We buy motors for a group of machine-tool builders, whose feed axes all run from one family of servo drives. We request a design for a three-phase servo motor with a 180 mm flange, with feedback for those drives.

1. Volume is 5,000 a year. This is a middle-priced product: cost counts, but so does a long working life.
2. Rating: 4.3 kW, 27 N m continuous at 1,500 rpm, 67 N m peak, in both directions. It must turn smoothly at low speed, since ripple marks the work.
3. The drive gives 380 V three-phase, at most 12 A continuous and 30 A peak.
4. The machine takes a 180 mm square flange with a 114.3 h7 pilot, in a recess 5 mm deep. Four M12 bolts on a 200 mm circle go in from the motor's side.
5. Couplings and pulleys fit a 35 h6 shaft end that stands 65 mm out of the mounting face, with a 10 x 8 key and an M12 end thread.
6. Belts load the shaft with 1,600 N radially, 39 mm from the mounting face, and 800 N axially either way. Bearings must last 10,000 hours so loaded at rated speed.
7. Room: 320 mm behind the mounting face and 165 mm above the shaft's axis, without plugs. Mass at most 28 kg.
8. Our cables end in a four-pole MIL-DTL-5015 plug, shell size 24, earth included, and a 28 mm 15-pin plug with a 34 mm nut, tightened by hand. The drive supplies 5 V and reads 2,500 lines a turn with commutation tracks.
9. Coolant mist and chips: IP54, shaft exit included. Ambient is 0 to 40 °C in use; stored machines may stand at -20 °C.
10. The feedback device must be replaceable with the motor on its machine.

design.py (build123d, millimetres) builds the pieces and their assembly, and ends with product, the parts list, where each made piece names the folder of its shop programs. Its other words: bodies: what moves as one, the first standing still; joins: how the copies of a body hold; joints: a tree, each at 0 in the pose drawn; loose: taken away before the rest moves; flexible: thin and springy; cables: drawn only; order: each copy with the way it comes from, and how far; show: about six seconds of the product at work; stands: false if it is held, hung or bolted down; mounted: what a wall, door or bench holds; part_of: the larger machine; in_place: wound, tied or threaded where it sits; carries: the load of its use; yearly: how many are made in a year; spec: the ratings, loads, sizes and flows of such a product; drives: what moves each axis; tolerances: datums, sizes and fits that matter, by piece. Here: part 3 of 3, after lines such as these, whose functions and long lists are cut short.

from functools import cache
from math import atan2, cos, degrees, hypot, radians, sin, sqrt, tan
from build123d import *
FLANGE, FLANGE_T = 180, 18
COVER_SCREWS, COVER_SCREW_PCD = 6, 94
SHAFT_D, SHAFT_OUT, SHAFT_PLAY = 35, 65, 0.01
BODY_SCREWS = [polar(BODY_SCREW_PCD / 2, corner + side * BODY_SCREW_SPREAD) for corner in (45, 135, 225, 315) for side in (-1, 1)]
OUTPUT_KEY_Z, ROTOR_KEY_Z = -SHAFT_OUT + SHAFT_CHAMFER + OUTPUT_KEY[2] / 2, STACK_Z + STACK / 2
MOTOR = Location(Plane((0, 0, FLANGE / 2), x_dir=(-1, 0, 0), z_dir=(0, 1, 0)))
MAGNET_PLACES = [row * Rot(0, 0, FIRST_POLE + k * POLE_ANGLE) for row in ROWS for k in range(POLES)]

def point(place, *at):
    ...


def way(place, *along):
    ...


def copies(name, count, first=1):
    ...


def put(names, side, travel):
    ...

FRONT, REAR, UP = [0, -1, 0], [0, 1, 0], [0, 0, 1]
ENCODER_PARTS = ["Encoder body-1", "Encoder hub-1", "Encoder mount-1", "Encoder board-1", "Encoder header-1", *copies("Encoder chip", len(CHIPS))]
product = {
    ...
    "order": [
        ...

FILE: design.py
        # The balance rings are shrunk on at 200 C. The sealed cover goes on over a thin fitting sleeve, which guards the lip from the keyway.
        {"group": "rotor", "steps": [
            {"put": ["Shaft-1"]}, put("Balance ring-1", REAR, 220), put("Rotor key-1", UP, 15),
            put("@front pack", REAR, 215), put("@rear pack", REAR, 155), put("Balance ring-2", REAR, 95),
            *[put(f"Magnet-{k + 1}", way(place, 1, 0, 0), 15) for k, place in enumerate(MAGNET_PLACES)],
            {"put": copies("Rotor band", 2), "in_place": "wound"},
            put(["Rear bearing inner ring-1", "Rear bearing outer ring-1"], REAR, 50),
            put("@front end", FRONT, 100), put("Circlip-1", FRONT, 80), put("@sealed cover", FRONT, 80), put(copies("Bearing cover screw", COVER_SCREWS), FRONT, 20)]},
        {"group": "rear end", "steps": [
            {"put": ["Rear shield-1"]}, put("Rear liner-1", FRONT, 25), put("Wave washer-1", FRONT, 25), put("Shield O-ring-2", FRONT, 15), put("Cover O-ring-1", REAR, 10)]},
        {"group": "wired cover", "steps": [
            {"put": ["Encoder cover-1"]}, put(["Signal gasket-1", "Signal socket-1"], UP, 20), put(copies("Signal socket screw", 4), UP, 15)]},
        # The housing is heated to 140 C, which gives the stator 0.2 of play; a fixture lowers it onto the shoulder, leads toward the grommet.
        # The shrink pulls the housing oval, so both registers are finished when it has cooled, true to the stator's bore.
        {"put": ["Housing-1"]}, put("@stator", FRONT, 180), put("Grommet-1", UP, 20),
        put("@rotor", FRONT, 240), put(copies("Front screw", len(BODY_SCREWS)), FRONT, 30),
        put("@rear end", REAR, 50), put(copies("Rear screw", len(BODY_SCREWS)), REAR, 25),
        # Direct current from U to V holds the rotor while the encoder is turned in its slots to the U track's edge; then the mount screws are tightened.
        put(ENCODER_PARTS, REAR, 20), put("Hub screw-1", REAR, 20), put("Encoder plug-1", REAR, 10), put(copies("Mount screw", 2), REAR, 30),
        put("@wired cover", REAR, 40), put(copies("Encoder cover screw", 4), REAR, 40),
        put("Earth lug-1", UP, 10), put("Earth washer-1", UP, 10), put("Earth screw-1", UP, 20),
        put("Pedestal gasket-1", UP, 15), put("Pedestal-1", UP, 15), put(copies("Pedestal screw", 4), UP, 50),
        # The leads are soldered and sleeved with the socket held above the pedestal; a turn as it goes down lays them in their loops.
        put(["Power socket-1", "Dust cap-1"], UP, 45), put(copies("Socket washer", 4), UP, 35), put(copies("Power socket screw", 4), UP, 35),
        put("Output key-1", UP, 15), put("Key screw-1", UP, 15), put("Shaft wrap-1", FRONT, 60), {"put": ["Wrap tie-1"], "in_place": "tied"},
    ],
    "show": [
        {"move": {"unwrap": 90}, "seconds": 0.8},
        {"move": {"shaft": 90}, "seconds": 0.6}, {"move": {"shaft": 180}, "seconds": 0.6}, {"move": {"shaft": -90}, "seconds": 1.2},
        {"move": {"shaft": 1080}, "seconds": 3, "steady": True},
    ],
    "stands": False,
    "mounted": ["Front shield-1"],
    "part_of": "servo axis of a machine",
    "carries": [{"on": ["Shaft-1"], "newtons": 1600}],
    "spec": {
        "grams": 25000,
        "size": [FLANGE, None, None], "volts": 380, "watts": 4300, "ip": 54,
        "mates": [["Front shield-1", "PCD 200"], ["Shaft-1", "M12"]],
        "loads": [{"on": "Shaft-1", "newtons": 1600, "way": [0, 0, -1], "at": point(MOTOR, 0, 0, OUTPUT_KEY_Z)},
                  {"on": "Shaft-1", "newtons": 800, "way": REAR, "at": point(MOTOR, 0, 0, -SHAFT_OUT)},
                  {"joint": "shaft", "newton_metres": 67}],
    },
}
